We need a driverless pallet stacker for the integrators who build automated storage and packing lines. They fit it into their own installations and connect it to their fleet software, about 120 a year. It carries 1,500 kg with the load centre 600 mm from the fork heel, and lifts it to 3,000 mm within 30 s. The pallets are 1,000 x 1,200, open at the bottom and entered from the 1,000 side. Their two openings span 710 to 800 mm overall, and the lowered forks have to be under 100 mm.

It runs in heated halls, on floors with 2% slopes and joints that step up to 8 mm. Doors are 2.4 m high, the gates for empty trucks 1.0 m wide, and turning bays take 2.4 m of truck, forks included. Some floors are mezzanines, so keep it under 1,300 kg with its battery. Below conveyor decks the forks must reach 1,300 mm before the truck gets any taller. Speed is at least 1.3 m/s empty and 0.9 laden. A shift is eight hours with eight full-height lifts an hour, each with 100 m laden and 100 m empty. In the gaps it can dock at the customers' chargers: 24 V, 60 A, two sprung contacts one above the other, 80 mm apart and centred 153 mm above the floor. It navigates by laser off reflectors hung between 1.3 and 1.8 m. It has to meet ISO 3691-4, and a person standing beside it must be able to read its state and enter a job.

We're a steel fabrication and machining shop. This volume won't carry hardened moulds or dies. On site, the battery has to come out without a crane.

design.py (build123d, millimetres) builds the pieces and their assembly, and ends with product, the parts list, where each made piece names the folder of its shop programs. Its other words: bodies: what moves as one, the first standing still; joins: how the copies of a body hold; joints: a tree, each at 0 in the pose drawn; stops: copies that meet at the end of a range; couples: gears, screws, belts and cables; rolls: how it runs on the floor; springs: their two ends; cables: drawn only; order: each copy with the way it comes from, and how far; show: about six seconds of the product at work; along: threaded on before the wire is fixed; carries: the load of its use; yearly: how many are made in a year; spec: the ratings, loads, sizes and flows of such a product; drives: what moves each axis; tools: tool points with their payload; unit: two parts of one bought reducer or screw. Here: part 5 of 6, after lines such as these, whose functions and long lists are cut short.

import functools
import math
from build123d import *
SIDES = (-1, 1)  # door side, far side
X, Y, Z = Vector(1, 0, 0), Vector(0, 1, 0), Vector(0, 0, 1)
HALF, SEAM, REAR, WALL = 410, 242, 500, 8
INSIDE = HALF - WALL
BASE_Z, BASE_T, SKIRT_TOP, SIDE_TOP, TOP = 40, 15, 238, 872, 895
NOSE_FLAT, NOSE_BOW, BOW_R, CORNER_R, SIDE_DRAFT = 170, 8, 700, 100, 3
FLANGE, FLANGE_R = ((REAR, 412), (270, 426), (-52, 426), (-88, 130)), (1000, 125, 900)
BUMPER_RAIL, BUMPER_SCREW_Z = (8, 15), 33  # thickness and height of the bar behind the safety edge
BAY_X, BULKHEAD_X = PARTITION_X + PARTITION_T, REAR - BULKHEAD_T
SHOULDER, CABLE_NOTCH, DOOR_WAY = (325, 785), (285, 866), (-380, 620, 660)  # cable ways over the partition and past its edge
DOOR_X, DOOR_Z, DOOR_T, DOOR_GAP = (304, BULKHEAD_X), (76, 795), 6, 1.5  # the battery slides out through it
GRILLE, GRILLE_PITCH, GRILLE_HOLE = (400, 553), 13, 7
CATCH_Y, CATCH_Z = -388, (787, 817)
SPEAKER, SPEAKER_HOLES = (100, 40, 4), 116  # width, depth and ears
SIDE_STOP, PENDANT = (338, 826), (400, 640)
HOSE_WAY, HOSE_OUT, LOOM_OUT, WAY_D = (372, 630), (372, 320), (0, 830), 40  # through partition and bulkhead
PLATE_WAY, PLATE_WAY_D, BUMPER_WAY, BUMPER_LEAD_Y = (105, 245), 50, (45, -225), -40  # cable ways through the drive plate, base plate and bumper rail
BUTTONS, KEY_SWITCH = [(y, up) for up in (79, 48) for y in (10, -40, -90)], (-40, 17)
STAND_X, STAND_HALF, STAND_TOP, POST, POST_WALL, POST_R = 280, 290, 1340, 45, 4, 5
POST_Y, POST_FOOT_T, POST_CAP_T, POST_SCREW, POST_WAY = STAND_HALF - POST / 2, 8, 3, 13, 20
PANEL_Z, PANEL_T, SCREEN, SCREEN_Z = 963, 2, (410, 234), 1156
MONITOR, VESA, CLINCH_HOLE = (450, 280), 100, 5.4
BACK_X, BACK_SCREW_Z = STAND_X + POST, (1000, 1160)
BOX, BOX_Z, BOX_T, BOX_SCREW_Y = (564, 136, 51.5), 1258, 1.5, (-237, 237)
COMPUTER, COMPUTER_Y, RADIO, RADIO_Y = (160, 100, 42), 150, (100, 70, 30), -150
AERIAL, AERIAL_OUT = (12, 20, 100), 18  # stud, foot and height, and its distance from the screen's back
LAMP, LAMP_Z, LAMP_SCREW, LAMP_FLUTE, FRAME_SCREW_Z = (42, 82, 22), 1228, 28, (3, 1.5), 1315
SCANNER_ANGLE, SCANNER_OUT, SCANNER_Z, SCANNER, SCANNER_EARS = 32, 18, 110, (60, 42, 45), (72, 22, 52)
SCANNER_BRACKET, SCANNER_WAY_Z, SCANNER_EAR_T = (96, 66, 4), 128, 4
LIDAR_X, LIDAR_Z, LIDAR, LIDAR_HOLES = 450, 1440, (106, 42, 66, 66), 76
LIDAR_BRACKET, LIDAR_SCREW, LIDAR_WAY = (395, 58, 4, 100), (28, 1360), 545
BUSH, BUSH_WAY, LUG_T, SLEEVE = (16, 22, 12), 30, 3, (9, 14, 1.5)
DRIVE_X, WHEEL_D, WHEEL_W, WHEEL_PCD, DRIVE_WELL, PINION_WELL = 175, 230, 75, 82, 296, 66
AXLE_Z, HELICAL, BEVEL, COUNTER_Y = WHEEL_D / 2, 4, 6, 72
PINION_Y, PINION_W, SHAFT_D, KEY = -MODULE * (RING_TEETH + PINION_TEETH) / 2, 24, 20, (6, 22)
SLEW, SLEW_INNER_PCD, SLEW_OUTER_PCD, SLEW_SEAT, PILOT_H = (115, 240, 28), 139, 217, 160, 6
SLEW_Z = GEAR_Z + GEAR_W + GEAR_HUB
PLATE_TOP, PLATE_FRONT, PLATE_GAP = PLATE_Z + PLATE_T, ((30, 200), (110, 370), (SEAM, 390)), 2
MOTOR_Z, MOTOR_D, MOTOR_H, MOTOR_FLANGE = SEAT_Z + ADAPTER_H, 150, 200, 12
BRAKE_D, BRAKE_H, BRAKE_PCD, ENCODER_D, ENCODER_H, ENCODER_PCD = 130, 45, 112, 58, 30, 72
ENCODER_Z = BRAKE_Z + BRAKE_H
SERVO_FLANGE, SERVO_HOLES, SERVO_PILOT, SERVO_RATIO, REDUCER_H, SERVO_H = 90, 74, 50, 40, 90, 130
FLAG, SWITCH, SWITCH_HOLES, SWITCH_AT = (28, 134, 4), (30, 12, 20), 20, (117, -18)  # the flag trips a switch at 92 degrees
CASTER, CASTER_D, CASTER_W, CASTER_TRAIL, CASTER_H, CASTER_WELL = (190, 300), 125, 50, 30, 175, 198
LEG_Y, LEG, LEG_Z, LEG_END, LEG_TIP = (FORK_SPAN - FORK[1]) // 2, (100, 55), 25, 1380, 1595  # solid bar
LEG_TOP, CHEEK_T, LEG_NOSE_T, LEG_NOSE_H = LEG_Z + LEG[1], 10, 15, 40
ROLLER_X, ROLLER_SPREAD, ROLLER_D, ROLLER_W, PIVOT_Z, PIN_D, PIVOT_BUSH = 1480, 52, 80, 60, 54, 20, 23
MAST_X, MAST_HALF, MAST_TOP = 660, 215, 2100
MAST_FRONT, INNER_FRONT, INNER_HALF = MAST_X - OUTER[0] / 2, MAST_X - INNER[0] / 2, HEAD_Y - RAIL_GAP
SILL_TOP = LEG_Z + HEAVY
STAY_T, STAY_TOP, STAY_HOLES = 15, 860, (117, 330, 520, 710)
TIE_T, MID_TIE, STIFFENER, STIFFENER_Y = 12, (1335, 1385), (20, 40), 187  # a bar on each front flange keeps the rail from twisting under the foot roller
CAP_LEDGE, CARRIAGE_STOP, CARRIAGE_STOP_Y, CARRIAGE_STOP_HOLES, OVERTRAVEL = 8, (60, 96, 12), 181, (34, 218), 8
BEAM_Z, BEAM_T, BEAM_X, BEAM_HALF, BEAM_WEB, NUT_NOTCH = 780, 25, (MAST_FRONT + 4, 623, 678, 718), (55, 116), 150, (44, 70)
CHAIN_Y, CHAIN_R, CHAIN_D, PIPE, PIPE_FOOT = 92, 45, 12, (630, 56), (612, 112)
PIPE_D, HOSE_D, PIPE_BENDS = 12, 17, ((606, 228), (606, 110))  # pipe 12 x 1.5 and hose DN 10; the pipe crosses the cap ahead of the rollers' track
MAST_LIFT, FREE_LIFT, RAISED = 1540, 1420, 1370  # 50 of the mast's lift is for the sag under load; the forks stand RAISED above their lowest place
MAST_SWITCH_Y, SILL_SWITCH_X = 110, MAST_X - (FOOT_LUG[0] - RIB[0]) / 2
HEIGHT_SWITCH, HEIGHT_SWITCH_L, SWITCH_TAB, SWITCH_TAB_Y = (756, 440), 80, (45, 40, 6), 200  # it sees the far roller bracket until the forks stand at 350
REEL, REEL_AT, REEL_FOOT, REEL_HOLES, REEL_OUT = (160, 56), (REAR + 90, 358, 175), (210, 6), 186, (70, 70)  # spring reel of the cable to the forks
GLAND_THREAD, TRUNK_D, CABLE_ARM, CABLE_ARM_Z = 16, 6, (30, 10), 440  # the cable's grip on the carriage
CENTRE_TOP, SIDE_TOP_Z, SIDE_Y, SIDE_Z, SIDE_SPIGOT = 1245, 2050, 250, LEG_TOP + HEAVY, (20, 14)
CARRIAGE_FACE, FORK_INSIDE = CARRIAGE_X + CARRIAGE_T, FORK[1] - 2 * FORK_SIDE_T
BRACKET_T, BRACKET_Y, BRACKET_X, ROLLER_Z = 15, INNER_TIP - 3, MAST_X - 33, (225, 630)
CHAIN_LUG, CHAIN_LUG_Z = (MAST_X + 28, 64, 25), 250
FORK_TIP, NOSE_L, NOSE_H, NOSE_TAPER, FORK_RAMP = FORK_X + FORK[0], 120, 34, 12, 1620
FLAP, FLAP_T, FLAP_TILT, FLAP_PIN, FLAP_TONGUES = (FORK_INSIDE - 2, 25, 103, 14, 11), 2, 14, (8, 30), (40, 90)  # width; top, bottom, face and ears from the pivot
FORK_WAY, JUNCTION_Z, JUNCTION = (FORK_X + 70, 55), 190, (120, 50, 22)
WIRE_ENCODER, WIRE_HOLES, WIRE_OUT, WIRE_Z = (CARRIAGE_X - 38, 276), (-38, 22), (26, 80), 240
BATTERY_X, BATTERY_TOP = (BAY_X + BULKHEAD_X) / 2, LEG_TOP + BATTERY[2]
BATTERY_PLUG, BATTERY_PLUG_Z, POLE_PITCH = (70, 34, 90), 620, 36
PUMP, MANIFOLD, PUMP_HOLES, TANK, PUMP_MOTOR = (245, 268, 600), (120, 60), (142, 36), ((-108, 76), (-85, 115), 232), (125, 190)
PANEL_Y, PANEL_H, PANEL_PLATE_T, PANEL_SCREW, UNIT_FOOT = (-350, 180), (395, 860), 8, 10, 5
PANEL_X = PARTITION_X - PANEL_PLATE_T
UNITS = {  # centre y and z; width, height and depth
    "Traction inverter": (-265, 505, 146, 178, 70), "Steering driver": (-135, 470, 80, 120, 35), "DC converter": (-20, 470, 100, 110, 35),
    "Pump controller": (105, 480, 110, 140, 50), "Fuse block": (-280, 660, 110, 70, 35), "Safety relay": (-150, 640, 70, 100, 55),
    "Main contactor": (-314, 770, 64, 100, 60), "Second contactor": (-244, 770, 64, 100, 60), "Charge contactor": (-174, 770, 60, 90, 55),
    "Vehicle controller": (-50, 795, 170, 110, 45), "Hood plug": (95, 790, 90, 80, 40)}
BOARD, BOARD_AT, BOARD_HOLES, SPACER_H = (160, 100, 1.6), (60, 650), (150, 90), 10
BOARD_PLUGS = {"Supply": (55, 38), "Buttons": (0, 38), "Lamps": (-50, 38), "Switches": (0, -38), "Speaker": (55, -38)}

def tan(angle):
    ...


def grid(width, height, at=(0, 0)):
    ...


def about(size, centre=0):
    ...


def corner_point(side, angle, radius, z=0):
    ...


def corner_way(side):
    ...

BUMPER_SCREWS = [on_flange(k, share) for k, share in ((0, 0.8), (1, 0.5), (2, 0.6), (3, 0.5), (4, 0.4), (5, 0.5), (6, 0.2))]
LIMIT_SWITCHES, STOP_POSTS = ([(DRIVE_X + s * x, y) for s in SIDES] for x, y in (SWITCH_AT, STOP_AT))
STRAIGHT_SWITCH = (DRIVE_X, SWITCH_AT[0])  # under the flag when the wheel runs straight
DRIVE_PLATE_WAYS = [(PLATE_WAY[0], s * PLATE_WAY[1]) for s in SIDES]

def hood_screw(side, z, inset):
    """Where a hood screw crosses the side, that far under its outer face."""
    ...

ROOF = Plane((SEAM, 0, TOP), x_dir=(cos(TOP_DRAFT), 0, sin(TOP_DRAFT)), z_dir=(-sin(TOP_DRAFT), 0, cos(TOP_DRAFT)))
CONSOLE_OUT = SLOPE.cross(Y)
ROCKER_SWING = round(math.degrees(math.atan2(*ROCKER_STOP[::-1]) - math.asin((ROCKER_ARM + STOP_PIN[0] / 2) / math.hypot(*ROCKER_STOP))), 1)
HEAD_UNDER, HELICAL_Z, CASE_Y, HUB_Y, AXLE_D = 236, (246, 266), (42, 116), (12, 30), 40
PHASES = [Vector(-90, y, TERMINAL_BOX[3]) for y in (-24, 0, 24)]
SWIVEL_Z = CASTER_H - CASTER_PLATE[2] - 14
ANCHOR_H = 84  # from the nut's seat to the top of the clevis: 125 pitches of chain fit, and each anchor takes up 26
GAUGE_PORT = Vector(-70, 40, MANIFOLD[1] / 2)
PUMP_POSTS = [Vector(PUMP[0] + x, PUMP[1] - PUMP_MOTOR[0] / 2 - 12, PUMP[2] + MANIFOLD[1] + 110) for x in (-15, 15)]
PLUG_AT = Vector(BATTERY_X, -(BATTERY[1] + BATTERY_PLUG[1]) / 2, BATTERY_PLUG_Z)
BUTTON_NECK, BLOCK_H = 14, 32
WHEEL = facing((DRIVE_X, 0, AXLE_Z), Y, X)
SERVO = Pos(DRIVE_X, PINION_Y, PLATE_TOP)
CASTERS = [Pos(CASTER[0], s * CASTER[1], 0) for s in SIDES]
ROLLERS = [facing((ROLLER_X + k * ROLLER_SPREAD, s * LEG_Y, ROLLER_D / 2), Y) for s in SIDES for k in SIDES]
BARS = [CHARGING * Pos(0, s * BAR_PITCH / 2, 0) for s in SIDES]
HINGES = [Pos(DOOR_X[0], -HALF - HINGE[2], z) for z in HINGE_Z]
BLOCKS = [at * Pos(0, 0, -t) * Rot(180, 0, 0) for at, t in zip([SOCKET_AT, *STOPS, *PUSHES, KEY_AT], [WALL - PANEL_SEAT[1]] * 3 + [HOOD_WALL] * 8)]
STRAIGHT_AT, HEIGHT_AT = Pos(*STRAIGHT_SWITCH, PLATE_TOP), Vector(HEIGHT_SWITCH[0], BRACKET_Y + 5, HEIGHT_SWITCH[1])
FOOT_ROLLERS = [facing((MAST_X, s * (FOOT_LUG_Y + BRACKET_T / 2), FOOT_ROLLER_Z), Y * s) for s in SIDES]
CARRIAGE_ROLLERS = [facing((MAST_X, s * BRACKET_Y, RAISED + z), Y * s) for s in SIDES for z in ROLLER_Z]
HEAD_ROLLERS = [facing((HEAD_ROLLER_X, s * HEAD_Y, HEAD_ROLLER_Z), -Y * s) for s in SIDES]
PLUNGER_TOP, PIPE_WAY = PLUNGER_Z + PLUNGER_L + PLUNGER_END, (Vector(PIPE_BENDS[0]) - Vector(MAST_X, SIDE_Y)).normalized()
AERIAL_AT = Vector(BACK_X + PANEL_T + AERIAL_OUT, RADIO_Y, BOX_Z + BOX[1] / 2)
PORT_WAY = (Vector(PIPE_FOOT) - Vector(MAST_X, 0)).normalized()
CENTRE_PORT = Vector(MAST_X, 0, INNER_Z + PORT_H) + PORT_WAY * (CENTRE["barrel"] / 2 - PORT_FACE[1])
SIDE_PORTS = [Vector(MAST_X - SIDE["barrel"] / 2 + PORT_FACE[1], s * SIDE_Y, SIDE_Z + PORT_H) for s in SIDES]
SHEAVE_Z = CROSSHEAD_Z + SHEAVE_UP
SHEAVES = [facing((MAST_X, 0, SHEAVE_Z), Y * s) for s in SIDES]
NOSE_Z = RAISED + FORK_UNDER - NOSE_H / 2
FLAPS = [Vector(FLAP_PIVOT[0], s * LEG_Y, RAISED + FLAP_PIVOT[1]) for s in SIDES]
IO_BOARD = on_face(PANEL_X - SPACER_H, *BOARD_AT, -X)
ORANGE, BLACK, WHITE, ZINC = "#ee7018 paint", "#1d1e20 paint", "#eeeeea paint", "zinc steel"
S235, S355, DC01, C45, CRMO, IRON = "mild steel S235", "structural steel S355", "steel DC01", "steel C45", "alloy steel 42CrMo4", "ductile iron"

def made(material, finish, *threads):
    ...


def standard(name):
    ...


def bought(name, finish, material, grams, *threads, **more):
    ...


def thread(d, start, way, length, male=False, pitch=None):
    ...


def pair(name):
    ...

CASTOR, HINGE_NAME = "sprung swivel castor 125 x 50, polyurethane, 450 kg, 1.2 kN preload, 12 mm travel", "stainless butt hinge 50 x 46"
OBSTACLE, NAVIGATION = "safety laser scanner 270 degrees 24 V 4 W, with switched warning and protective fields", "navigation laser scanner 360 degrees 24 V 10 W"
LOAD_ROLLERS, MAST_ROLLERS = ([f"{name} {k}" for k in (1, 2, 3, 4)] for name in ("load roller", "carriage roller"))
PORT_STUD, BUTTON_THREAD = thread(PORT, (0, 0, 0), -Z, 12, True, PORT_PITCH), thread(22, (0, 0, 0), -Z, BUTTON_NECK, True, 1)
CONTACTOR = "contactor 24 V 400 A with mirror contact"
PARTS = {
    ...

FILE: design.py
    "DC converter": (1, "chassis", bought("isolated DC converter 24 V to 24 V 200 W", "aluminium", "aluminium", 500)),
    "Pump controller": (1, "chassis", bought("DC pump controller 24 V 250 A with enable input and proportional valve output, CAN", "black plastic", "aluminium", 1000)),
    "Fuse block": (1, "chassis", bought("fuse block 24 V with minus bar: 160 A, 200 A, 30 A, 80 A and 10 A", "black plastic", "PBT", 250)),
    "Safety relay": (1, "chassis", bought("two-channel safety controller 24 V 6 W with speed and angle monitors, CAN", "#e0b020 plastic", "PC", 300)),
    "Main contactor": (1, "chassis", bought(CONTACTOR, "black plastic", "PBT", 900)),
    "Second contactor": (1, "chassis", bought(CONTACTOR, "black plastic", "PBT", 900)),
    "Charge contactor": (1, "chassis", bought("contactor 24 V 100 A", "black plastic", "PBT", 450)),
    "Vehicle controller": (1, "chassis", bought("AGV vehicle controller 24 V 12 W, CAN and Ethernet", "#2a4a8a paint", "aluminium", 800)),
    "Hood plug": (1, "chassis", bought("keyed 24-pole plug and socket 24 V 10 A", "dark grey plastic", "PA6", 150)),
    "Unit screw": (2 * len(UNITS), "chassis", standard("ISO4762 M5x12")),
    "Board spacer": (4, "chassis", bought("hexagon spacer M3 x 10, male and female", "brass", "brass", 2, thread(3, (0, 0, 0), -Z, 6, True), thread(3, (0, 0, SPACER_H), -Z, 7))),
    "IO board": (1, "chassis", made("FR4", "green plastic")),
    "Board screw": (4, "chassis", standard("ISO4762 M3x6")),
    "Speaker": (1, "door", bought("voice alarm 24 V 5 W", "black plastic", "ABS", 300)),
    "Speaker screw": (2, "door", standard("ISO4762 M4x10")),
    "Bumper": (1, "chassis", bought("two-channel safety edge 24 x 14 on an aluminium carrier with M4 slot nuts", "#2a1c1c rubber", "rubber EPDM", 700, *(thread(4, at.origin, -at.z_dir, 9) for at in BUMPER_SCREWS))),
    "Bumper screw": (len(BUMPER_SCREWS), "chassis", standard("ISO4762 M4x16")),
    "Charging block": (1, "chassis", made("acetal (POM)", "#35c078 plastic")),
    "Block sleeve": (4, "chassis", bought("flanged compression limiter M6 x 22", ZINC, "steel", 7)),
    "Block screw": (4, "chassis", standard("ISO4762 M6x30")),
    "Charging bar": (2, "chassis", made("copper", "silver")),
    "Charging bush": (2, "chassis", made("copper", "copper")),
    "Cable lug": (2, "chassis", bought("cable lug 25 mm2 M8", "tin", "copper", 14)),
    "Bar screw": (2, "chassis", standard("ISO4762 M8x45")),
    "Scanner base": (2, "chassis", bought(OBSTACLE, "#9db4c4 paint", "aluminium", 170)),
    "Scanner head": (2, "chassis", bought(OBSTACLE, "#0e1018 plastic", "PC", 80)),
    "Scanner screw": (4, "chassis", standard("ISO4762 M4x8")),
    "Navigation bracket": (1, "chassis", made(S355, BLACK)),
    "Bracket screw": (2, "chassis", standard("ISO4762 M8x16")),
    "Navigation scanner base": (1, "chassis", bought(NAVIGATION, "#1c4a34 paint", "aluminium", 600, *(thread(5, (x, y, 0), Z, 10) for x, y in grid(LIDAR_HOLES, LIDAR_HOLES)))),
    "Navigation scanner head": (1, "chassis", bought(NAVIGATION, "#a80f3c plastic", "acrylic", 200)),
    "Navigation screw": (4, "chassis", standard("ISO4762 M5x12")),
    "Bracket grommet": (1, "chassis", bought("cable grommet 20 x 4", "black rubber", "rubber EPDM", 2)),
    "Partition grommet": (1, "chassis", bought("cable grommet 40 x 10", "black rubber", "rubber EPDM", 6)),
    "Plate grommet": (2, "chassis", bought("cable grommet 50 x 25", "black rubber", "rubber EPDM", 16)),
    "Bulkhead grommet": (2, "chassis", bought("cable grommet 40 x 12", "black rubber", "rubber EPDM", 7)),
    "Post grommet": (2, "chassis", bought("cable grommet 20 x 4", "black rubber", "rubber EPDM", 2)),
    "Deck grommet": (2, "chassis", bought("cable grommet 20 x 12", "black rubber", "rubber EPDM", 3)),
    "Door": (1, "door", made(S235, ORANGE)),
    "Frame leaf": (3, "chassis", bought(HINGE_NAME, "stainless steel", "stainless steel", 45)),
    "Door leaf": (3, "door", bought(HINGE_NAME, "stainless steel", "stainless steel", 35)),
    "Frame leaf screw": (6, "chassis", standard("ISO10642 M5x10")),
    "Door leaf screw": (6, "door", standard("ISO10642 M5x10")),
    "Door catch": (1, "chassis", bought("push-to-open magnetic door catch 40 N", "black plastic", "PA6", 60, *(thread(4, (0, 0, z), -X, 12) for z in about(CATCH_Z[1] - CATCH_Z[0])))),
    "Catch screw": (2, "chassis", standard("ISO4762 M4x20")),
    "Pendant socket": (1, "chassis", bought("22 mm panel socket for the hand pendant, with cap", "black plastic", "PA6", 20, BUTTON_THREAD)),
    "Stop button": (3, "chassis", bought("22 mm mushroom head for an emergency stop, twist release", "#c8102e plastic", "PA6", 35, BUTTON_THREAD)),
    "Push button": (len(BUTTONS), "chassis", bought("22 mm push button head", "black plastic", "PA6", 15, BUTTON_THREAD)),
    "Key switch": (1, "chassis", bought("22 mm key switch head, off and on, with its key", "black plastic", "zinc", 45, BUTTON_THREAD)),
    "Socket shell": (1, "chassis", bought("22 mm back shell with the pendant socket's contacts, 24 V 2 A", "dark grey plastic", "PA6", 20, thread(22, (0, 0, 0), Z, BUTTON_NECK, pitch=1))),
    "Contact block": (10, "chassis", bought("22 mm mounting nut with two-channel contact block, 24 V 10 A", "dark grey plastic", "PA6", 20, thread(22, (0, 0, 0), Z, BUTTON_NECK, pitch=1))),
    "Deck": (1, "chassis", made(S355, WHITE)),
    "Deck screw": (4, "chassis", standard("ISO7380 M5x12")),
    "Screen post": (2, "chassis", made(S235, WHITE)),

    "Post foot": (2, "chassis", made(S235, WHITE)),
    "Post cap": (2, "chassis", made(S235, WHITE)),
    "Post screw": (4, "chassis", standard("ISO4762 M6x12")),
    "Frame screw": (2, "chassis", standard("ISO7380 M4x6")),
    "Screen panel": (1, "chassis", made(DC01, WHITE)),
    "Screen back": (1, "chassis", made(DC01, WHITE)),
    "Clinch nut": (6, "chassis", standard("CLINCH M4")),
    "Back screw": (4, "chassis", standard("ISO7380 M4x6")),
    "Touch screen": (1, "chassis", bought("open-frame touch screen 18.5 inch 24 V 25 W", "#3c4652 plastic", "glass", 3800, *(thread(4, (x, y, 0), Z, 10) for x, y in grid(VESA, VESA)))),
    "VESA screw": (4, "chassis", standard("ISO7380 M4x8")),
    "Navigation computer": (1, "chassis", bought("fanless computer 24 V 20 W", "dark grey paint", "aluminium", 800)),
    "Radio": (1, "chassis", bought("WLAN client 24 V 4 W", "dark grey paint", "aluminium", 250)),
    "Computer screw": (4, "chassis", standard("ISO4762 M4x10")),
    "Cover spacer": (2, "chassis", bought("hexagon spacer M4 x 50, male and female", "brass", "brass", 17, thread(4, (0, 0, 0), -Z, 6, True), thread(4, (0, 0, BOX[2] - BOX_T), -Z, 9))),
    "Computer cover": (1, "chassis", made(DC01, WHITE)),
    "Aerial": (1, "chassis", bought("panel-mount WLAN stub aerial 2.4 and 5 GHz, M12", "black plastic", "ABS", 30, thread(AERIAL[0], (0, 0, 0), -Z, 10, True))),
    "Aerial nut": (1, "chassis", standard("ISO4035 M12")),
    "Cover screw": (2, "chassis", standard("ISO7380 M4x8")),
    "Side lamp": (2, "chassis", bought("amber LED signal lamp 24 V 2 W", "#f0601c plastic", "PC", 60)),
    "Lamp screw": (4, "chassis", standard("ISO4762 M4x10")),
    "Hood": (1, "chassis", made("ABS", "#f2f2ee plastic")),
    "Hood screw": (4, "chassis", standard("ISO7380 M5x10")),
    "Top cover": (1, "chassis", made("PA12", "#26242a plastic")),
    "Top cover screw": (2, "chassis", standard("TAPPING 4.2x16")),
}


def copies(*names):
    """Every copy of those pieces; a name that has its number stands for itself."""
    return [c for name in names for c in ([f"{name}-{k + 1}" for k in range(PARTS[name][0])] if name in PARTS else [name])]


def share(name, k, of=2):
    """The k-th of so many equal runs of a piece's copies."""
    each = PARTS[name][0] // of
    return copies(name)[(k - 1) * each:k * each]


BODIES = {"chassis": []}
for piece, (count, owners, _) in PARTS.items():
    owners = [owners] if isinstance(owners, str) else owners
    for k, copy in enumerate(copies(piece)):
        BODIES.setdefault(owners[k * len(owners) // count], []).append(copy)


def joined(how, *pairs):
    """Joins each copy of the first piece to its copy of the second."""
    lists = [(copies(a), copies(b)) for a, b in pairs]
    return [[c, b[k * len(b) // len(a)], how] for a, b in lists for k, c in enumerate(a)]


JOINS = [
    *joined("weld",  # MAG fillet welds; TIG on the screen stand, and stud welding on the flaps
            ("Bumper rail", "Base plate"), ("Leg", "Battery floor"), ("Battery floor", "Partition"), ("Battery floor", "Bulkhead"), ("Leg", "Base plate"),
            ("Partition", "Base plate"), ("Leg", "Partition"), ("Leg", "Bulkhead"), ("Door wall", "Base plate"), ("Far wall", "Base plate"), ("Door wall", "Partition"), ("Far wall", "Partition"),
            ("Door wall", "Bulkhead"), ("Far wall", "Bulkhead"), ("Skirt", "Base plate"), ("Skirt", "Door wall"), ("Skirt", "Far wall"), ("Drive web", "Base plate"), ("Drive web", "Partition"),
            ("Caster shelf", "Drive web"), ("Caster shelf", "Partition"), ("Caster shelf", "Skirt"), ("Drive pad-1", "Drive web-1"), ("Drive pad-2", "Drive web-2"), ("Drive pad-3", "Partition"), ("Scanner bracket", "Skirt"),
            ("Hood tab-1", "Door wall"), ("Hood tab-2", "Door wall"), ("Hood tab-3", "Far wall"), ("Hood tab-4", "Far wall"), ("Leg cheek", "Leg"), ("Leg cheek", "Leg nose"),
            ("Leg gusset", "Leg"), ("Leg gusset", "Bulkhead"), ("Mast sill", "Bulkhead"), ("Leg", "Mast sill"), ("Mast stay", "Bulkhead"), ("Mast stay", "Mast sill"), ("Outer rail", "Mast sill"),
            ("Outer rail", "Mast stay"), ("Rail head", "Outer rail"), ("Rail head", "Top tie"), ("Outer rail", "Leg"), ("Outer rail", "Mid tie"), ("Cylinder lug", "Outer rail"), ("Cylinder lug", "Leg"), ("Cylinder guide", "Outer rail"),
            ("Head roller stub", "Rail head"), ("Rail stiffener", "Outer rail"), ("Rail stiffener", "Mid tie"), ("Switch tab", "Outer rail-2"), ("Foot roller stub", "Foot lug"), ("Carriage roller stub", "Roller bracket"),
            ("Inner rail", "Inner foot"), ("Foot lug", "Inner foot"), ("Foot rib", "Inner foot"), ("Foot rib-1", "Foot lug-1"), ("Foot rib-1", "Foot lug-2"), ("Foot rib-2", "Foot lug-1"),
            ("Foot rib-2", "Foot lug-2"), ("Inner rail", "Anchor beam"), ("Inner rail", "Anchor web"), ("Anchor web", "Anchor beam"), ("Inner rail", "Mast cap"),
            ("Centre foot", "Centre barrel"), ("Centre head", "Centre barrel"), ("Side foot", "Side barrel"), ("Side head", "Side barrel"), ("Plunger head", "Plunger"),
            ("Roller bracket", "Carriage plate"), ("Chain lug", "Carriage plate"), ("Chain lug", "Roller bracket"), ("Fork side", "Carriage plate"), ("Fork side", "Fork top"), ("Fork top", "Carriage plate"),
            ("Fork nose", "Fork top"), ("Fork side", "Fork nose"), ("Cable arm", "Carriage plate"), ("Post foot", "Screen post"), ("Post cap", "Screen post"), ("Screen post", "Screen panel"), ("Spring stud", "Pallet flap")),
    *joined("press", ("Roller bearing outer", "Load roller"), ("Roller bearing inner", "Roller axle"), ("Sheave bearing outer", "Sheave"), ("Sheave bearing inner", "Sheave axle"),
            ("Clinch nut", "Screen back"), ("Fork side", "Flap pin"), ("Rocker stop", "Leg cheek"), ("Rocker bush", "Rocker")),
    *joined("press", ("Gearbox input", "Traction rotor")),
]


def hinge(name, on, moves, at, axis, **more):
    return {"name": name, "type": "hinge", "on": on, "moves": moves, "at": tuple(at), "axis": tuple(axis), **more}


def slide(name, on, moves, at, low, high):
    return {"name": name, "type": "slide", "on": on, "moves": moves, "at": at, "axis": tuple(Z), "range": [low, high]}


def idlers(bodies, owners, places):
    return [hinge(body, owners[k * len(owners) // len(bodies)], body, at.position, Y) for k, (body, at) in enumerate(zip(bodies, places))]


JOINTS = [
    hinge("steering", "chassis", "steering", (DRIVE_X, 0, SLEW_Z + SLEW[2] / 2), Z, range=[-90, 90]),
    hinge("traction", "steering", "drive wheel", WHEEL.position, Y),
    hinge("countershaft", "steering", "countershaft", (DRIVE_X, COUNTER_Y, HEAD_UNDER), Z),
    hinge("traction rotor", "steering", "traction rotor", (DRIVE_X, 0, MOTOR_Z), Z),
    hinge("steering pinion", "chassis", "steering pinion", SERVO.position, Z),
    hinge("steering rotor", "chassis", "steering rotor", SERVO.position + Z * REDUCER_H, Z),
    slide("mast lift", "chassis", "inner mast", (MAST_X, 0, SIDE_TOP_Z), 0, MAST_LIFT),
    slide("free lift", "inner mast", "crosshead", (MAST_X, 0, CENTRE_TOP), -RAISED / 2, (FREE_LIFT - RAISED) / 2),
    slide("carriage", "inner mast", "carriage", (MAST_X, 0, RAISED + sum(ROLLER_Z) / 2), -RAISED, FREE_LIFT - RAISED + OVERTRAVEL),
    *idlers(pair("sheave"), ["crosshead"], [at * Pos(0, 0, CHAIN_Y) for at in SHEAVES]),
    *idlers(MAST_ROLLERS, ["carriage"], CARRIAGE_ROLLERS), *idlers(pair("foot roller"), ["inner mast"], FOOT_ROLLERS), *idlers(pair("head roller"), ["chassis"], HEAD_ROLLERS),
    *(hinge(body, "chassis", body, (ROLLER_X, s * LEG_Y, PIVOT_Z), Y, range=[-ROCKER_SWING, ROCKER_SWING], holds_by="load") for s, body in zip(SIDES, pair("rocker"))),
    *idlers(LOAD_ROLLERS, pair("rocker"), ROLLERS),
    *(hinge(body, "chassis", body, at.position + Z * SWIVEL_Z, Z) for body, at in zip(pair("caster"), CASTERS)),
    *idlers(pair("caster wheel"), pair("caster"), [at * Pos(-CASTER_TRAIL, 0, CASTER_D / 2) for at in CASTERS]),
    *(hinge(body, "carriage", body, at, Y, range=[0, FLAP_TILT]) for body, at in zip(pair("flap"), FLAPS)),
    hinge("door", "chassis", "door", HINGES[1].position, -Z, range=[0, 180], holds_by="hand"),  # shut, it is held by the catch's magnet
]


def put(way, travel, *names):
    return {"put": copies(*names), "from": tuple(way), "travel": travel}


def each(way, travel, *names):
    """One step for each of those pieces."""
    return [put(way, travel, name) for name in names]


def paired(travel, *names, way=1):
    """A step for each side, from outside (or from between them, with way -1)."""
    return [put(Y * s * way, travel, *share(name, k)) for name in names for k, s in enumerate(SIDES, 1)]


def group(name, way, travel, *steps):
    return [{"group": name, "steps": list(steps)}, put(way, travel, "@" + name)]


def first(*names):
    return {"put": copies(*names)}


def rocker_steps(k):
    rollers = []
    for n, (roller, axle) in enumerate(zip(share("Load roller", k), share("Roller axle", k)), 2 * k - 1):
        ends = list(zip(SIDES, *(share(name, n, 4) for name in ("Roller bearing outer", "Roller bearing inner", "Roller shim"))))
        rollers += group(f"roller {n}", Y, 100, first(roller), *(put(Y * s, 30, outer, inner) for s, outer, inner, _ in ends), put(Y, 100, axle), *(put(Y * s, 20, shim) for s, *_, shim in ends))
    (near, far), bushes = share("Rocker", k), share("Rocker bush", k)
    return group(f"rocker {k}", -Z, 100, first(near), put(Y, 20, bushes[0]), *rollers, put(Y, 30, far), put(Y, 20, bushes[1]),
                 *(put(X * s, 20, screw) for s, screw in zip(SIDES * 2, share("Axle set screw", k))))


def gland_steps(kind, k):
    return group(f"{kind} gland {k}", Z, 900 if kind == "Centre" else 150, first(f"{kind} gland-{k}"), put(-Z, 50, f"{kind} rod seal-{k}"), put(Z, 30, f"{kind} wiper-{k}"), put(-Z, 30, f"{kind} O-ring-{k}"))


def side_cylinder_steps(k):
    return group(f"side cylinder {k}", Z, 2100, first(f"Side barrel-{k}"), put(-Z, 30, f"Side foot-{k}"), put(Z, 30, f"Side head-{k}"),
                 *group(f"plunger {k}", Z, 1650, first(f"Plunger-{k}"), put(Z, 20, f"Plunger head-{k}"), put(-Z, 40, f"Plunger collar-{k}")), *gland_steps("Side", k))


def sheave_steps(k, s):
    bearings = [put(Y * s, 50, outer, inner) for outer, inner in zip(share("Sheave bearing outer", k), share("Sheave bearing inner", k))]
    return [*group(f"sheave {k}", Y * s, 70, first(f"Sheave-{k}"), *bearings, put(Y * s, 20, f"Bore circlip-{k}")), put(Y * s, 20, f"Axle circlip-{k}")]


def anchor_steps(k):
    return [*(step for c, n in zip(share("Chain anchor", k), share("Anchor lock nut", k)) for step in group(c.lower(), Z, 70, first(c), put(-Z, 70, n))), put(-Z, 40, *share("Anchor nut", k))]


def roller_steps(kind):
    """The combined bearings are taken apart: each hub is welded in alone, and ring and cover go on once the weldment is painted."""
    ways = [Y * s for s in SIDES for _ in range(PARTS[kind][0] // 2)]
    return [put(way, 40, copy) for name in (f"{kind} stub", kind, f"{kind} cover") for way, copy in zip(ways, copies(name))]


def clamp_steps(k, travel):
    return [put(-Y, travel, f"Battery clamp-{k}"), *(put(X, 30, *share(name, k)) for name in ("Clamp washer", "Clamp screw"))]


def button_steps(name, way, block):
    return [put(way, 40, name), put(-way, 30, block)]


ORDER = [
    # The frame is welded and painted
    first("Base plate"), put(-Z, 30, "Bumper rail"), put(Z, 100, "Partition"), put(X, 300, "Leg"), put(Z, 100, "Bulkhead"), put(-Z, 70, "Battery floor"),
    put(Z, 900, "Drive web"), put(Z, 60, "Drive pad"), put(-Y, 50, "Door wall"), put(Y, 50, "Far wall"), put(-X, 300, "Caster shelf"),
    put(-X, 300, "Skirt"), put(-X, 50, "Hood tab"), *(put(corner_way(s), 60, c) for s, c in zip(SIDES, copies("Scanner bracket"))),
    *each(X, 60, "Leg cheek", "Leg nose"), put(-Z, 60, "Mast sill"), put(X, 250, "Leg gusset"), put(X, 260, "Mast stay"), put(X, 200, "Outer rail"),
    *(step for k, s in enumerate(SIDES, 1) for step in group(f"rail head {k}", Z, 60, first(f"Rail head-{k}"), put(-Y * s, 40, f"Head roller stub-{k}"))),
    put(Z, 40, "Top tie"), *each(-X, 60, "Mid tie", "Rail stiffener"), put(X, 30, "Switch tab"), put(X, 150, "Cylinder lug"), *paired(60, "Cylinder guide"),
    put(-X, 350, "Drive plate"), *each(Z, 60, "Drive plate screw", "Steering stop", "Steering stop screw"),
    *each(X, 30, *copies("Bulkhead grommet")), put(-X, 30, "Partition grommet"), put(Z, 40, "Plate grommet"),
    put(-X, 600, "Bumper"), *(put(at.z_dir, 30, screw) for at, screw in zip(BUMPER_SCREWS, copies("Bumper screw"))),
    # Running gear
    *(put(Y * s, 40, *share("Rocker stop", k, 4)) for k, s in enumerate(SIDES * 2, 1)), *rocker_steps(1), *rocker_steps(2), *paired(140, "Rocker pin"), put(Z, 30, "Pin set screw"),
    put(-Z, 200, "Caster shim"),
    *(put(-Z, 200, f"Caster plate-{k}", f"Caster fork-{k}", f"Caster wheel-{k}") for k in (1, 2)), put(-Z, 150, "Caster screw"),
    # Charging contact, while the drive well is open
    *group("charging contact", -X, 120, first("Charging block"), *each(-X, 30, "Charging bar", "Block sleeve"), put(X, 60, "Charging bush")),
    put(-X, 50, "Block screw"), put(X, 20, "Cable lug"), put(X, 60, "Bar screw"),
    # Drive unit
    *group("drive unit", -Z, 400, first("Gearbox case", "Gearbox input", "Gearbox countershaft", "Gearbox axle", "Axle bearing", "Axle seal"), put(-Y, 150, "Wheel centre", "Drive tyre"),
           put(-Y, 80, "Wheel bolt"), put(Z, 40, "Ring gear"), put(Z, 40, "Slewing ring inner", "Slewing ring outer"), put(Z, 40, "Motor adapter"), put(Z, 110, "Stack screw")),
    *each(Z, 60, "Slewing screw", *copies("Limit switch", "Straight switch")), *(put(Z, 40, *share("Switch screw", k, 5)) for k in range(1, 6)),
    put(Z, 130, "Traction stator", "Traction rotor", "Motor bearing"), put(Z, 250, "Steering flag"), put(Z, 50, "Motor screw"),
    put(Z, 90, "Brake body", "Brake disc"), put(Z, 70, "Brake screw"), put(Z, 40, "Encoder body", "Encoder hub"), put(Z, 30, "Encoder screw"),
    *group("steering servo", Z, 120, first("Steering reducer", "Steering output", "Steering stator", "Steering rotor"), put(X, 20, "Pinion key")), put(Z, 40, "Servo screw"),
    *each(-Z, 40, "Steering pinion", "Pinion washer", "Pinion screw"),
    # The side cylinders stand first; the inner mast, with carriage and centre cylinder, is built aside and lowered onto their plungers
    *paired(30, "Thrust pad", way=-1), *paired(40, "Thrust screw", "Thrust nut"), put(Y, 90, "Height switch"), put(-Y, 50, "Height switch nut-1"), put(Y, 50, "Height switch nut-2"),
    *side_cylinder_steps(1), *side_cylinder_steps(2), put(X, 40, "Foot set screw-2"),
    *({"put": copies(name), "path": [(-40, 0, 0), (0, 0, 130), (0, s * 200, 0)]} for name, s in (("Foot set screw-1", -1), ("Burst valve-1", -1), ("Burst valve tee", 1))),
    *group("inner mast", Z, 2100, first("Inner foot"), put(Z, 60, "Inner rail"), *each(-Z, 60, "Foot lug", "Foot rib"), *each(-X, 150, "Anchor beam", "Anchor web"), put(Z, 30, "Mast cap"),
           *roller_steps("Foot roller"), *anchor_steps(1),
           *group("carriage", Z, 750, first("Carriage plate"), put(-X, 60, "Roller bracket"), put(-X, 150, "Chain lug"), put(-X, 30, "Cable arm"), put(X, 60, "Fork side"), put(Z, 250, "Fork top"), put(X, 150, "Fork nose"),
                  *roller_steps("Carriage roller"), put(Z, 30, "Cable gland"), *anchor_steps(2), *each(X, 60, "Pallet switch", "Pallet switch screw", "Flap spring"),
                  *(step for k in (1, 2) for step in group(f"flap {k}", X, 60, first(f"Pallet flap-{k}"), put(-X, 20, f"Spring stud-{k}"))),
                  *(put(Y * s, 40, f"Flap pin-{k}") for k, s in enumerate(SIDES * 2, 1)), *each(-X, 30, "Slack switch", "Slack switch screw"),
                  *each(X, 60, "Tip sensor", "Sensor junction", "Junction screw"), put(-X, 50, "Tip sensor nut"), put(-X, 30, "Wire pin")),
           *group("centre cylinder", Z, 2000, first("Centre barrel"), put(-Z, 30, "Centre foot"), put(Z, 30, "Centre head"),
                  *group("piston", Z, 200, first("Centre rod"), put(-Z, 30, "Piston"), *each(-Z, 110, "Piston screw seal", "Piston screw"), {"put": ["Guide ring-1"], "in_place": "wound"}, put(-Z, 40, "Piston seal")), *gland_steps("Centre", 1),
                  *group("crosshead", Z, 50, first("Crosshead"), put(Y, 200, "Sheave axle"), put(Z, 40, "Axle screw"), *sheave_steps(1, -1), *sheave_steps(2, 1)), put(X, 30, "Crosshead screw")),
           put(-Z, 120, "Cylinder screw"), put(PORT_WAY, 25, "Burst valve-2"), put(X, 20, "Bleed screw"), *each(Z, 40, "Carriage stop", "Carriage stop screw")),
    *(put(-Y * s, 50, f"Head roller inner-{k}", f"Head roller-{k}") for k, s in enumerate(SIDES, 1)), *paired(20, "Head roller circlip", way=-1), put(-X, 90, "Wear pad"), put(Z, 60, "Pad screw"),
    *each(Z, 40, "Chain keeper", "Keeper screw"),  # over the chains, once they lie on their sheaves
    *each(Z, 60, "Plunger circlip", "Plunger bolt", "Banjo bolt", "Height encoder", "Height encoder screw"), put(Y, 100, "Cable reel"), put(X, 30, "Reel screw"),
    # Pump and controls
    *button_steps("Pendant socket-1", Y, "Socket shell-1"),
    *(step for k, s in enumerate(SIDES, 1) for step in button_steps(f"Stop button-{k}", Y * s, f"Contact block-{k}")),
    {"group": "power pack", "steps": [first("Pump manifold", "Oil tank", "Pump motor"), put(Y, 30, "Pump elbow"), put(-X, 30, "Pressure sensor")]},
    {"put": ["@power pack"], "path": [(-10, 0, 0), (0, 0, 15), (-340, 0, 0)]}, put(-X, 30, "Pump screw"),
    *group("controls", Z, 520, first("Electrical plate"), put(-X, 30, *UNITS), *each(-X, 30, "Unit screw", "Board spacer", "IO board", "Board screw")), put(-X, 30, "Plate screw"),
    put(Y, 30, "Door catch"), put(X, 30, "Catch screw"),
    # Sensors, screen and deck
    *(step for k, s in enumerate(SIDES, 1) for step in (put(corner_way(s), 50, f"Scanner base-{k}", f"Scanner head-{k}"), put(corner_way(s), 30, *share("Scanner screw", k)))),
    *group("navigation", -X, 60, first("Navigation bracket"), put(Z, 30, "Navigation scanner base", "Navigation scanner head"), put(-Z, 30, "Navigation screw"), put(Z, 20, "Bracket grommet")), put(-X, 30, "Bracket screw"),
    *group("deck", Z, 30, first("Screen panel"), *paired(30, "Screen post"), put(-Z, 20, "Post foot"), put(Z, 20, "Post cap"), put(X, 20, "Post grommet"), put(-X, 20, "Frame screw"), *paired(30, "Side lamp", "Lamp screw"),
           *group("screen", X, 70, first("Screen back"), *each(-X, 30, "Clinch nut", "Touch screen"), *each(X, 30, "VESA screw", "Navigation computer", "Radio", "Computer screw", "Cover spacer")),
           put(X, 70, "Back screw"), *group("computer cover", X, 70, first("Computer cover"), put(Z, 20, "Aerial"), put(-Z, 20, "Aerial nut")), put(X, 70, "Cover screw"),
           *each(-Z, 40, "Deck", "Post screw", "Deck grommet")), put(Z, 30, "Deck screw"),
    # The battery slides in through the side, with everything above it in place
    *clamp_steps(2, 800), put(-Y, 800, "Battery", "Battery plug"), *clamp_steps(1, 150),
    *group("door", -Y, 80, first("Door"), *(put(-Y, 30, a, b) for a, b in zip(copies("Frame leaf"), copies("Door leaf"))), put(-Y, 20, "Door leaf screw"), *each(Y, 30, "Speaker", "Speaker screw")),
    put(-Y, 20, "Frame leaf screw"),
    # The hood goes on last
    *group("hood", -X, 400, first("Hood"), put(ROOF.z_dir, 30, "Top cover"), put(-ROOF.z_dir, 30, "Top cover screw"),
           *(step for k, name in enumerate(copies("Stop button-3", "Push button", "Key switch"), 3) for step in button_steps(name, CONSOLE_OUT, f"Contact block-{k}"))),
    *(put(hood_screw(s, 0, 0).z_dir, 30, *share("Hood screw", k)) for k, s in enumerate(SIDES, 1)),
]


# Hoses, chains and cables

RED, BLUE, GREY, DARK, YELLOW = "#b02020 rubber", "#2048a0 rubber", "grey rubber", "black rubber", "#d8b020 rubber"
LOW_DUCT, HIGH_DUCT, ROOF_DUCT, POWER_DUCT = 562, 714, 879, 228  # heights at which the looms cross the electrical plate, and x of the power cables
SAFETY_DUCT, LEAD_X, LEAD_Z = 243, CARRIAGE_FACE + 6, PLATE_TOP + 6  # x of the safe switches' cables, x of the leads on the carriage, and their height on the drive plate
LOOP_Z, LOOP_Y = 720, -150  # slack over the steering axis
HOOD_LOOM = Vector(150, 50, 812)  # where the console's leads are gathered


def cable(d, finish, *route, radius=None):
    """A cable along the corners of its route, each bent to 3.3 diameters. A name sets the body that carries the corners after it."""
    radius, body, corners, through = radius or 3.3 * d, "chassis", [], []
    for step in route:
        body = step if isinstance(step, str) else body
        corners += [] if isinstance(step, str) else [(body, Vector(step))]
    ways = [(b - a).normalized() for (_, a), (_, b) in zip(corners, corners[1:])]
    for (body, corner), before, after in zip(corners, ways[:1] + ways, ways + ways[-1:]):
        reach = radius * tan(before.get_angle(after) / 2)
        for point, way in ((corner - before * reach, before), (corner + after * reach, after)):
            if not through or (point - through[-1][1]).length > 0.5:
                through.append((body, point, way))
    return {"d": d, "finish": finish, "through": [[body, *([round(v, 3) for v in p] for p in (point, way))] for body, point, way in through]}


def front(unit, y=0, z=0, out=None):
    """A terminal on a unit's face, and the corner before it."""
    at = Vector(PANEL_X - UNITS[unit][4], UNITS[unit][0] + y, UNITS[unit][1] + z)
    return [at, Vector(out or POWER_DUCT - 20, at.Y, at.Z)]


def edge(unit, way, y=0, duct=None, x=298):
    """A plug in a unit's top (way 1) or bottom (-1), and the corner in the duct that it leads to."""
    at = Vector(x, UNITS[unit][0] + y, UNITS[unit][1] + way * (UNITS[unit][3] / 2 - 13))
    return [at, Vector(x, at.Y, duct)] if duct else [at]


def plug(name, out=270):
    at = (IO_BOARD * Pos(*BOARD_PLUGS[name], BOARD[2])).position
    return [Vector(out, at.Y, at.Z), at]


def over_sheave(y):
    return ["crosshead", (MAST_X + CHAIN_R, y, SHEAVE_Z + CHAIN_R), (MAST_X - CHAIN_R, y, SHEAVE_Z + CHAIN_R), "inner mast"]


def steering_lead(d, finish, start, near, y, z):
    """From the drive unit up its axis, and in a loose bow to the inverter."""
    top, end = Vector(DRIVE_X + near[0], near[1], LOOP_Z), front("Traction inverter", y, z, DRIVE_X + near[0] + 10)
    rise = cable(d, finish, "steering", start, (start.X, start.Y, max(start.Z + 20, ENCODER_Z + 25)), top - Z * 35, top)
    fall = cable(d, finish, (top.X, LOOP_Y + near[1], LOOP_Z), (top.X, LOOP_Y + near[1], LOOP_Z - 35), (end[1].X, end[1].Y, 610), *end[::-1])
    return rise | {"through": rise["through"] + fall["through"]}


def from_mast(y, z, plug_y):
    """In through the bulkhead, over the battery and down to the vehicle controller."""
    return [(REAR + 35, y, LOOM_OUT[1] + z), (BATTERY_X + 30, y, LOOM_OUT[1] + z), (BATTERY_X - 30, plug_y + UNITS["Vehicle controller"][0], ROOF_DUCT), *edge("Vehicle controller", 1, plug_y, ROOF_DUCT, 290)[::-1]]


def up_post(s, y, top):
    return [(STAND_X + POST / 2, s * POST_Y + y, z) for z in (SIDE_TOP - 6, top)]


def from_nose(s, x, y, z):
    """Up through the drive plate."""
    return [(DRIVE_PLATE_WAYS[0][0] + x, s * DRIVE_PLATE_WAYS[1][1] + y, height) for height in (SKIRT_TOP + 30, z)]


def from_far_side(y, z, *end):
    """In beside the hose, up past the battery's far end and over it to the controls."""
    y, z, x = HOSE_OUT[0] + y, HOSE_OUT[1] + z, BULKHEAD_X - 35 + y
    return [(REAR + 25, y, z), (x, y, z), (x, y - 20, SHOULDER[1] + 50), (x, Vector(end[0]).Y + 80, ROOF_DUCT - 6), *end]


def to_controller(plug_y):
    return edge("Vehicle controller", 1, plug_y, ROOF_DUCT - 6, 280)[::-1]


def to_safety(y, z, start):
    """Up or down in front of the units from that height, and into the safety controller's face."""
    end = front("Safety relay", y, z, SAFETY_DUCT)
    return [(SAFETY_DUCT, end[0].Y, start), *end[::-1]]


def behind_button(place, *depths):
    return [(place * Pos(0, 0, BLOCK_H + depth)).position for depth in depths]


HOSE_X, FORK_INNER, BOX_X = (REAR + MAST_FRONT) / 2, LEG_Y - FORK_INSIDE / 2 + 2.5, BACK_X + PANEL_T + 18
TEE, PIPE_Z = SIDE_PORTS[1] + Vector(-13, 0, 32), PLUNGER_TOP + 10
POLES = [PLUG_AT + Vector(x, 0, BATTERY_PLUG[2]) for x in about(POLE_PITCH)]

HYDRAULICS = [
    cable(HOSE_D, DARK, (PUMP[0] + 28, *HOSE_WAY), (BATTERY_X - 20, *HOSE_WAY), (BATTERY_X - 20, *HOSE_OUT), (HOSE_X + 10, *HOSE_OUT), (TEE.X, TEE.Y, HOSE_OUT[1] - 50), TEE),
    cable(HOSE_D, DARK, SIDE_PORTS[1] - X * 38, (HOSE_X, SIDE_Y, STAY_HOLES[0]), (HOSE_X, -SIDE_Y, STAY_HOLES[0]), SIDE_PORTS[0] - X * 38),
    # The steel pipe is in two lengths, joined by a union at the anchor beam
    cable(PIPE_D, "blackened steel", "inner mast", Vector(MAST_X, SIDE_Y, PIPE_Z) + PIPE_WAY * 28, *((*p, PIPE_Z) for p in (*PIPE_BENDS, PIPE)), (*PIPE, BEAM_Z - BEAM_WEB - 30),
          (*PIPE_FOOT, BEAM_Z - 2 * BEAM_WEB), (*PIPE_FOOT, CENTRE_PORT.Z), CENTRE_PORT + PORT_WAY * 38),
]
CHAINS = [
    cable(CHAIN_D, "blackened steel", "carriage", (MAST_X + CHAIN_R, y, RAISED + CHAIN_LUG_Z + ANCHOR_H), *over_sheave(y), (MAST_X - CHAIN_R, y, BEAM_Z + ANCHOR_H), radius=CHAIN_R)
    for s in SIDES for y in about(CHAIN_D, s * CHAIN_Y)]
POWER = [
    cable(16, RED, POLES[0], (POLES[0].X, POLES[0].Y, ROOF_DUCT), *edge("Main contactor", 1, -18, ROOF_DUCT, 284)[::-1]),
    cable(16, DARK, POLES[1], (POLES[1].X, -362, ROOF_DUCT), (POWER_DUCT - 20, -362, ROOF_DUCT), *front("Fuse block", -38)[::-1]),
    cable(16, RED, *((284, UNITS[name][0] + s * (UNITS[name][2] / 2 - 1), UNITS[name][1]) for name, s in (("Main contactor", 1), ("Second contactor", -1)))),
    cable(16, RED, *edge("Second contactor", -1, -14), *edge("Fuse block", 1, 22)),
    cable(10, RED, *edge("Main contactor", -1), *edge("Fuse block", 1, -34)),
    *(cable(10, colour, *edge("Fuse block", -1, y), *edge("Traction inverter", 1, y - 15)) for colour, y in ((RED, 0), (DARK, -30))),
    *(cable(12, colour, *front("Fuse block", 26, z, POWER_DUCT), (POWER_DUCT, UNITS["Pump controller"][0] + y, UNITS["Fuse block"][1] + z), *front("Pump controller", y, h, POWER_DUCT - 4)[::-1])
      for colour, y, z, h in ((RED, 20, 8, 0), (DARK, 4, -8, 20))),
    *(cable(12, colour, post, (post.X, y, post.Z), (POWER_DUCT - 20, y, HIGH_DUCT - 40), *front("Pump controller", y - UNITS["Pump controller"][0], z)[::-1])
      for colour, post, y, z in zip((RED, DARK), PUMP_POSTS, (152, 138), (-10, -25))),
    *(cable(10, colour, lug, lug - Y * 60, (40, -230, lug.Z + 20), *from_nose(-1, x, 8, end[1].Z), *end[::-1]) for colour, lug, x, end in zip(
        (DARK, RED), ((at * Pos(34, 0, -BUSH[2] - 5.5)).position for at in BARS), (6, -8), (front("Fuse block", -12, 0, 200), front("Charge contactor", -15, 15, 200)))),
    cable(10, RED, *edge("Charge contactor", -1, -17), *edge("Fuse block", 1, 44)),
    *(steering_lead(10, "#d86018 rubber", phase + X * DRIVE_X, (phase.Y / 2 - 21, phase.Y / 2), phase.Y - 10, -20) for phase in PHASES),
    steering_lead(5, DARK, Vector(DRIVE_X + 20, 40, ENCODER_Z), (7, 6), 30, 20),
    steering_lead(5, GREY, Vector(DRIVE_X, 0, ENCODER_Z + ENCODER_H), (0, 0), 15, 20),
    cable(8, "#d86018 rubber", *((DRIVE_X, PINION_Y, PLATE_TOP + REDUCER_H + SERVO_H + z) for z in (0, 35)), (POWER_DUCT + 15, UNITS["Steering driver"][0], PLATE_TOP + REDUCER_H + SERVO_H + 35),
          *front("Steering driver", 0, 0, POWER_DUCT + 15)[::-1]),
    cable(7, DARK, *front("Fuse block", 45, -14, 252), (252, -200, 625), (252, -170, 560), *front("Steering driver", -25, 20, 252)[::-1]),
    cable(5, DARK, *edge("Fuse block", -1, 45, 605, 302), (302, -195, 605), (302, -190, LOW_DUCT + 14), (306, -100, LOW_DUCT + 14), (306, -100, HIGH_DUCT - 6),
          *edge("Hood plug", -1, 15, HIGH_DUCT - 6, 306)[::-1]),
    cable(5, DARK, *edge("Hood plug", -1, 25, HIGH_DUCT, 302), (306, 160, HIGH_DUCT), (306, 160, LOW_DUCT + 6), *edge("DC converter", 1, 30, LOW_DUCT + 6, 306)[::-1]),
]
SIGNALS = [
    cable(5, DARK, *edge("DC converter", 1, -15, LOW_DUCT, 296), *edge("Safety relay", -1, 20, LOW_DUCT, 296)[::-1]),
    cable(5, DARK, *edge("DC converter", 1, -22, None, 304), *edge("Vehicle controller", -1, 8, None, 304)),
    cable(5, BLUE, *edge("Vehicle controller", -1, -30, LOW_DUCT - 14, 286), *edge("Steering driver", 1, 20, LOW_DUCT - 14, 294)[::-1]),
    cable(5, BLUE, *edge("Steering driver", 1, -20, LOW_DUCT - 10, 294), (294, UNITS["Traction inverter"][0] + UNITS["Traction inverter"][2] / 2 - 1, LOW_DUCT - 10)),
    cable(5, BLUE, *edge("Steering driver", 1, -5, LOW_DUCT + 24, 294), *edge("Pump controller", 1, -30, LOW_DUCT + 24, 290)[::-1]),
    cable(5, BLUE, *edge("Vehicle controller", -1, plug("Supply")[0].Y - UNITS["Vehicle controller"][0], None, 285), *plug("Supply", 285)),
    *(cable(4, YELLOW, *edge("Safety relay", 1, y, z, x), *edge(name, -1, 20, z, x)[::-1]) for name, x, y, z in (("Main contactor", 272, -22, HIGH_DUCT - 4), ("Second contactor", 279, -28, HIGH_DUCT))),
    cable(6, YELLOW, *edge("Safety relay", -1, -20, LOW_DUCT + 4, 272), (272, UNITS["Traction inverter"][0] + UNITS["Traction inverter"][2] / 2 - 1, LOW_DUCT + 4)),
    cable(4, YELLOW, *edge("Safety relay", -1, 0, LOW_DUCT - 4, 276), *edge("Pump controller", 1, -45, LOW_DUCT - 4, 276)[::-1]),
    cable(5, BLUE, *edge("Safety relay", 1, 28, HIGH_DUCT, 298), *edge("Vehicle controller", -1, -36, HIGH_DUCT, 298)[::-1]),
    cable(4, GREY, *edge("Vehicle controller", -1, -70, HIGH_DUCT + 8, 294), *edge("Charge contactor", -1, 10, HIGH_DUCT + 8, 294)[::-1]),
    cable(4, GREY, *(Vector(PUMP) + (x, y, MANIFOLD[1] / 2) for x, y in ((-125, 0), (-150, 0), (-150, -100), (40, -100))), *edge("Pump controller", 1, 45, LOW_DUCT + 28, PUMP[0] + 40)[::-1]),
    cable(4, GREY, *(Vector(PUMP) + GAUGE_PORT + p for p in ((-55, 0, 0), (-70, 0, 0), (-70, 0, 70), (-70, -145, 70))), (250, 163, HIGH_DUCT - 14), (294, 150, HIGH_DUCT + 16),
          *edge("Vehicle controller", -1, 75, HIGH_DUCT + 16, 294)[::-1]),
    # Stop circuit
    *(cable(4, YELLOW, *behind_button(place, 0, 14), (286, s * (INSIDE - BLOCK_H - 10), SIDE_STOP[1]), *way, *edge("Safety relay", 1, y, HIGH_DUCT - 8, x)[::-1]) for s, place, x, y, way in (
        (-1, BLOCKS[1], 286, -18, [(286, BLOCK_H + 10 - INSIDE, HIGH_DUCT - 8)]),
        (1, BLOCKS[2], 268, 20, [(286, INSIDE - BLOCK_H - 10, SIDE_TOP - 14), (286, PANEL_Y[1] + 10, SIDE_TOP - 14), (286, PANEL_Y[1] + 10, HIGH_DUCT - 8)]))),
    cable(4, YELLOW, *edge("Hood plug", -1, 0, HIGH_DUCT, 287), *edge("Safety relay", 1, 10, HIGH_DUCT, 276)[::-1]),
    *(cable(6, YELLOW, *(corner_point(s, SCANNER_ANGLE, r, SCANNER_WAY_Z) for r in (CORNER_R + SCANNER_OUT, 60)), corner_point(s, SCANNER_ANGLE, 60, SKIRT_TOP - 30), *from_nose(s, 0, s * 12, HIGH_DUCT - 20),
            (POWER_DUCT + 12, s * 205 - 30 * (s > 0), HIGH_DUCT - 20), *front("Safety relay", s * 15, 20, POWER_DUCT + 12)[::-1]) for s in SIDES),

    cable(4, YELLOW, *((FLANGE[3][0] + x, BUMPER_LEAD_Y, BUMPER_SCREW_Z) for x in (0, 30)), (*BUMPER_WAY, BUMPER_SCREW_Z), (*BUMPER_WAY, SKIRT_TOP - 30), *from_nose(-1, -10, -6, HIGH_DUCT - 35), (POWER_DUCT + 15, -190, HIGH_DUCT - 35),
          *front("Safety relay", -28, 5, POWER_DUCT + 15)[::-1]),
    # Steering angle, straight-ahead switch and height switch, each on two channels to the safety controller
    cable(5, YELLOW, (DRIVE_X + 27, PINION_Y, PLATE_TOP + REDUCER_H + SERVO_H - 14), *to_safety(PINION_Y - UNITS["Safety relay"][0], -25, PLATE_TOP + REDUCER_H + SERVO_H - 14)),
    cable(4, YELLOW, *((x, y, LEAD_Z) for x, y in ((DRIVE_X, STRAIGHT_SWITCH[1] + SWITCH[1] / 2), (DRIVE_X, 166), (284, 166))), (284, 166, LOW_DUCT + 8), *edge("Safety relay", -1, 10, LOW_DUCT + 8, 284)[::-1]),
    cable(5, YELLOW, HEIGHT_AT + Y * HEIGHT_SWITCH_L, *((x, y, HEIGHT_AT.Z) for x, y in ((HEIGHT_AT.X, 256), (715, 256), (715, MAST_HALF + 3), (REAR + 25, MAST_HALF + 3))),
          *from_far_side(0, 13, *to_safety(27, 8, ROOF_DUCT - 6))),
    # The console's leads run in one loom to the hood plug, with a loop that lets the hood come forward before it is unplugged; it hangs outside the sweep of the motor's cables
    *(cable(3, YELLOW if place is BLOCKS[3] else GREY, *behind_button(place, 0, 20), HOOD_LOOM + (-20, -30, 0), HOOD_LOOM) for place in BLOCKS[3:]),
    cable(9, DARK, HOOD_LOOM, HOOD_LOOM + (40, 60, 0), (110, 140, HOOD_LOOM.Z - 40), (110, 140, 590), (180, 140, 590), *front("Hood plug", 0, 0, 180)[::-1]),
    # Inputs and outputs of the IO board
    cable(5, GREY, *edge("Hood plug", -1, plug("Buttons")[0].Y - UNITS["Hood plug"][0], None, 286), *plug("Buttons", 286)),
    cable(4, GREY, "door", *((x, -394, z) for x, z in ((GRILLE[0] - 30, GRILLE[1] + SPEAKER[0] / 2), (GRILLE[0] - 30, DOOR_WAY[1] + 20), (DOOR_X[0] + 10, DOOR_WAY[1] + 20))),
          "chassis", (DOOR_X[0] + 10, -394, 760), (256, -380, 760), (256, -380, 700), (252, plug("Speaker")[0].Y, 700), *plug("Speaker", 252)),  # it twists along the hinge
    *(cable(4, GREY, (STAND_X + POST / 2, s * STAND_HALF, LAMP_Z), *up_post(s, s * 4, LAMP_Z)[::-1], (262, s * 180, SIDE_TOP - 6), (262, plug("Lamps")[0].Y + s * 4, SIDE_TOP - 6),
            *(p + Y * s * 4 for p in plug("Lamps", 262))) for s in SIDES),
    *(cable(4, GREY, (x, SWITCH_AT[1] + SWITCH[1] / 2, LEAD_Z), *((u, v, LEAD_Z) for u, v in way), (*way[-1], LOW_DUCT + 14), (255, plug("Switches")[0].Y + y, LOW_DUCT + 14), *(p + Y * y for p in plug("Switches", 255)))
      for (x, _), way, y in zip(LIMIT_SWITCHES, ([(DRIVE_X - SWITCH_AT[0], 110), (DRIVE_X - 40, 170), (300, 170)], [(DRIVE_X + SWITCH_AT[0], 170)]), (4, -4))),  # both rise outside the flag's sweep
    # Screen stand
    cable(6, DARK, *edge("Vehicle controller", 1, 70, SIDE_TOP - 6, 304), *up_post(1, -3, BOX_Z + 40), (BOX_X + 5, POST_Y - 3, BOX_Z + 40), (BOX_X + 5, COMPUTER_Y + COMPUTER[0] / 2 - 1, BOX_Z + 30)),
    cable(6, DARK, (BOX_X + 5, COMPUTER_Y - COMPUTER[0] / 2 + 1, BOX_Z), (BOX_X + 5, 0, BOX_Z), (BACK_X - 8, 0, BOX_Z)),
    cable(5, BLUE, *((BOX_X - 5, y, BOX_Z + 15) for y in (COMPUTER_Y - COMPUTER[0] / 2 + 1, RADIO_Y + RADIO[0] / 2 - 1))),
    cable(3, DARK, AERIAL_AT - Z * 10, (AERIAL_AT.X, RADIO_Y, BOX_Z + RADIO[1] / 2 - 13)),
    cable(5, GREY, *behind_button(BLOCKS[0], 0, 25), (PENDANT[0], INSIDE - BLOCK_H - 21, SHOULDER[1] + 15), (BAY_X + 20, 120, ROOF_DUCT), *edge("Vehicle controller", 1, 78, ROOF_DUCT, 290)[::-1]),
    # Mast and forks
    cable(6, DARK, (LIDAR_X + LIDAR[0] / 2, 0, LIDAR_Z + 24), (LIDAR_WAY, 0, LIDAR_Z + 24), (LIDAR_WAY, 0, TOP + 50), *from_mast(0, 10, 50)),
    cable(4, GREY, (MAST_FRONT - TIE_T / 2 - SWITCH[1] / 2, MAST_SWITCH_Y, MID_TIE[1] + 10), (HOSE_X + 15, MAST_SWITCH_Y, MID_TIE[1] + 10), (HOSE_X + 15, 9, MID_TIE[0] - 80), (REAR + 35, 9, TOP), *from_mast(9, 4, 60)),
    cable(4, GREY, (SILL_SWITCH_X - SWITCH[1] / 2, 0, SILL_TOP + 10), (REAR + 20, 0, SILL_TOP + 10), (REAR + 35, 7, SILL_TOP + 150), *from_mast(7, -8, 55)),
    cable(5, GREY, *((WIRE_ENCODER[0], y, LEG_TOP + 48) for y in (WIRE_ENCODER[1] + 18, 322)), (WIRE_ENCODER[0], 398, LEG_TOP + 120), (HOSE_X + 30, 398, HOSE_OUT[1] - 8), *from_far_side(11, -8, *to_controller(66))),
    cable(TRUNK_D, DARK, (REEL_AT[0] - 40, HOSE_OUT[0] - 10, REEL_AT[2] + 69), (REEL_AT[0] - 40, HOSE_OUT[0] - 10, HOSE_OUT[1] - 8), *from_far_side(-10, -8, *to_controller(40))),
    cable(1, "steel", (WIRE_ENCODER[0] + WIRE_OUT[0], WIRE_ENCODER[1], LEG_TOP + WIRE_OUT[1]), "carriage", (WIRE_ENCODER[0] + WIRE_OUT[0], WIRE_ENCODER[1], RAISED + WIRE_Z - 5)),
    *(cable(4, GREY, "carriage", (FORK_TIP - 48, s * LEG_Y, NOSE_Z), (FORK_TIP - NOSE_L, s * LEG_Y, NOSE_Z), (LEG_TIP + 100, s * FORK_INNER, RAISED + FORK_WAY[1]),
            *((x, s * y, RAISED + z) for x, y, z in ((FORK_WAY[0] + 40, FORK_INNER, FORK_WAY[1]), (FORK_WAY[0], FORK_INNER, FORK_WAY[1]), (FORK_WAY[0], 165, FORK_WAY[1]), (LEAD_X, 120, FORK_WAY[1]),
                                                     (LEAD_X, 120, JUNCTION_Z - 5), (LEAD_X, JUNCTION[0] / 2 - 1, JUNCTION_Z - 5))), radius=12) for s in SIDES),
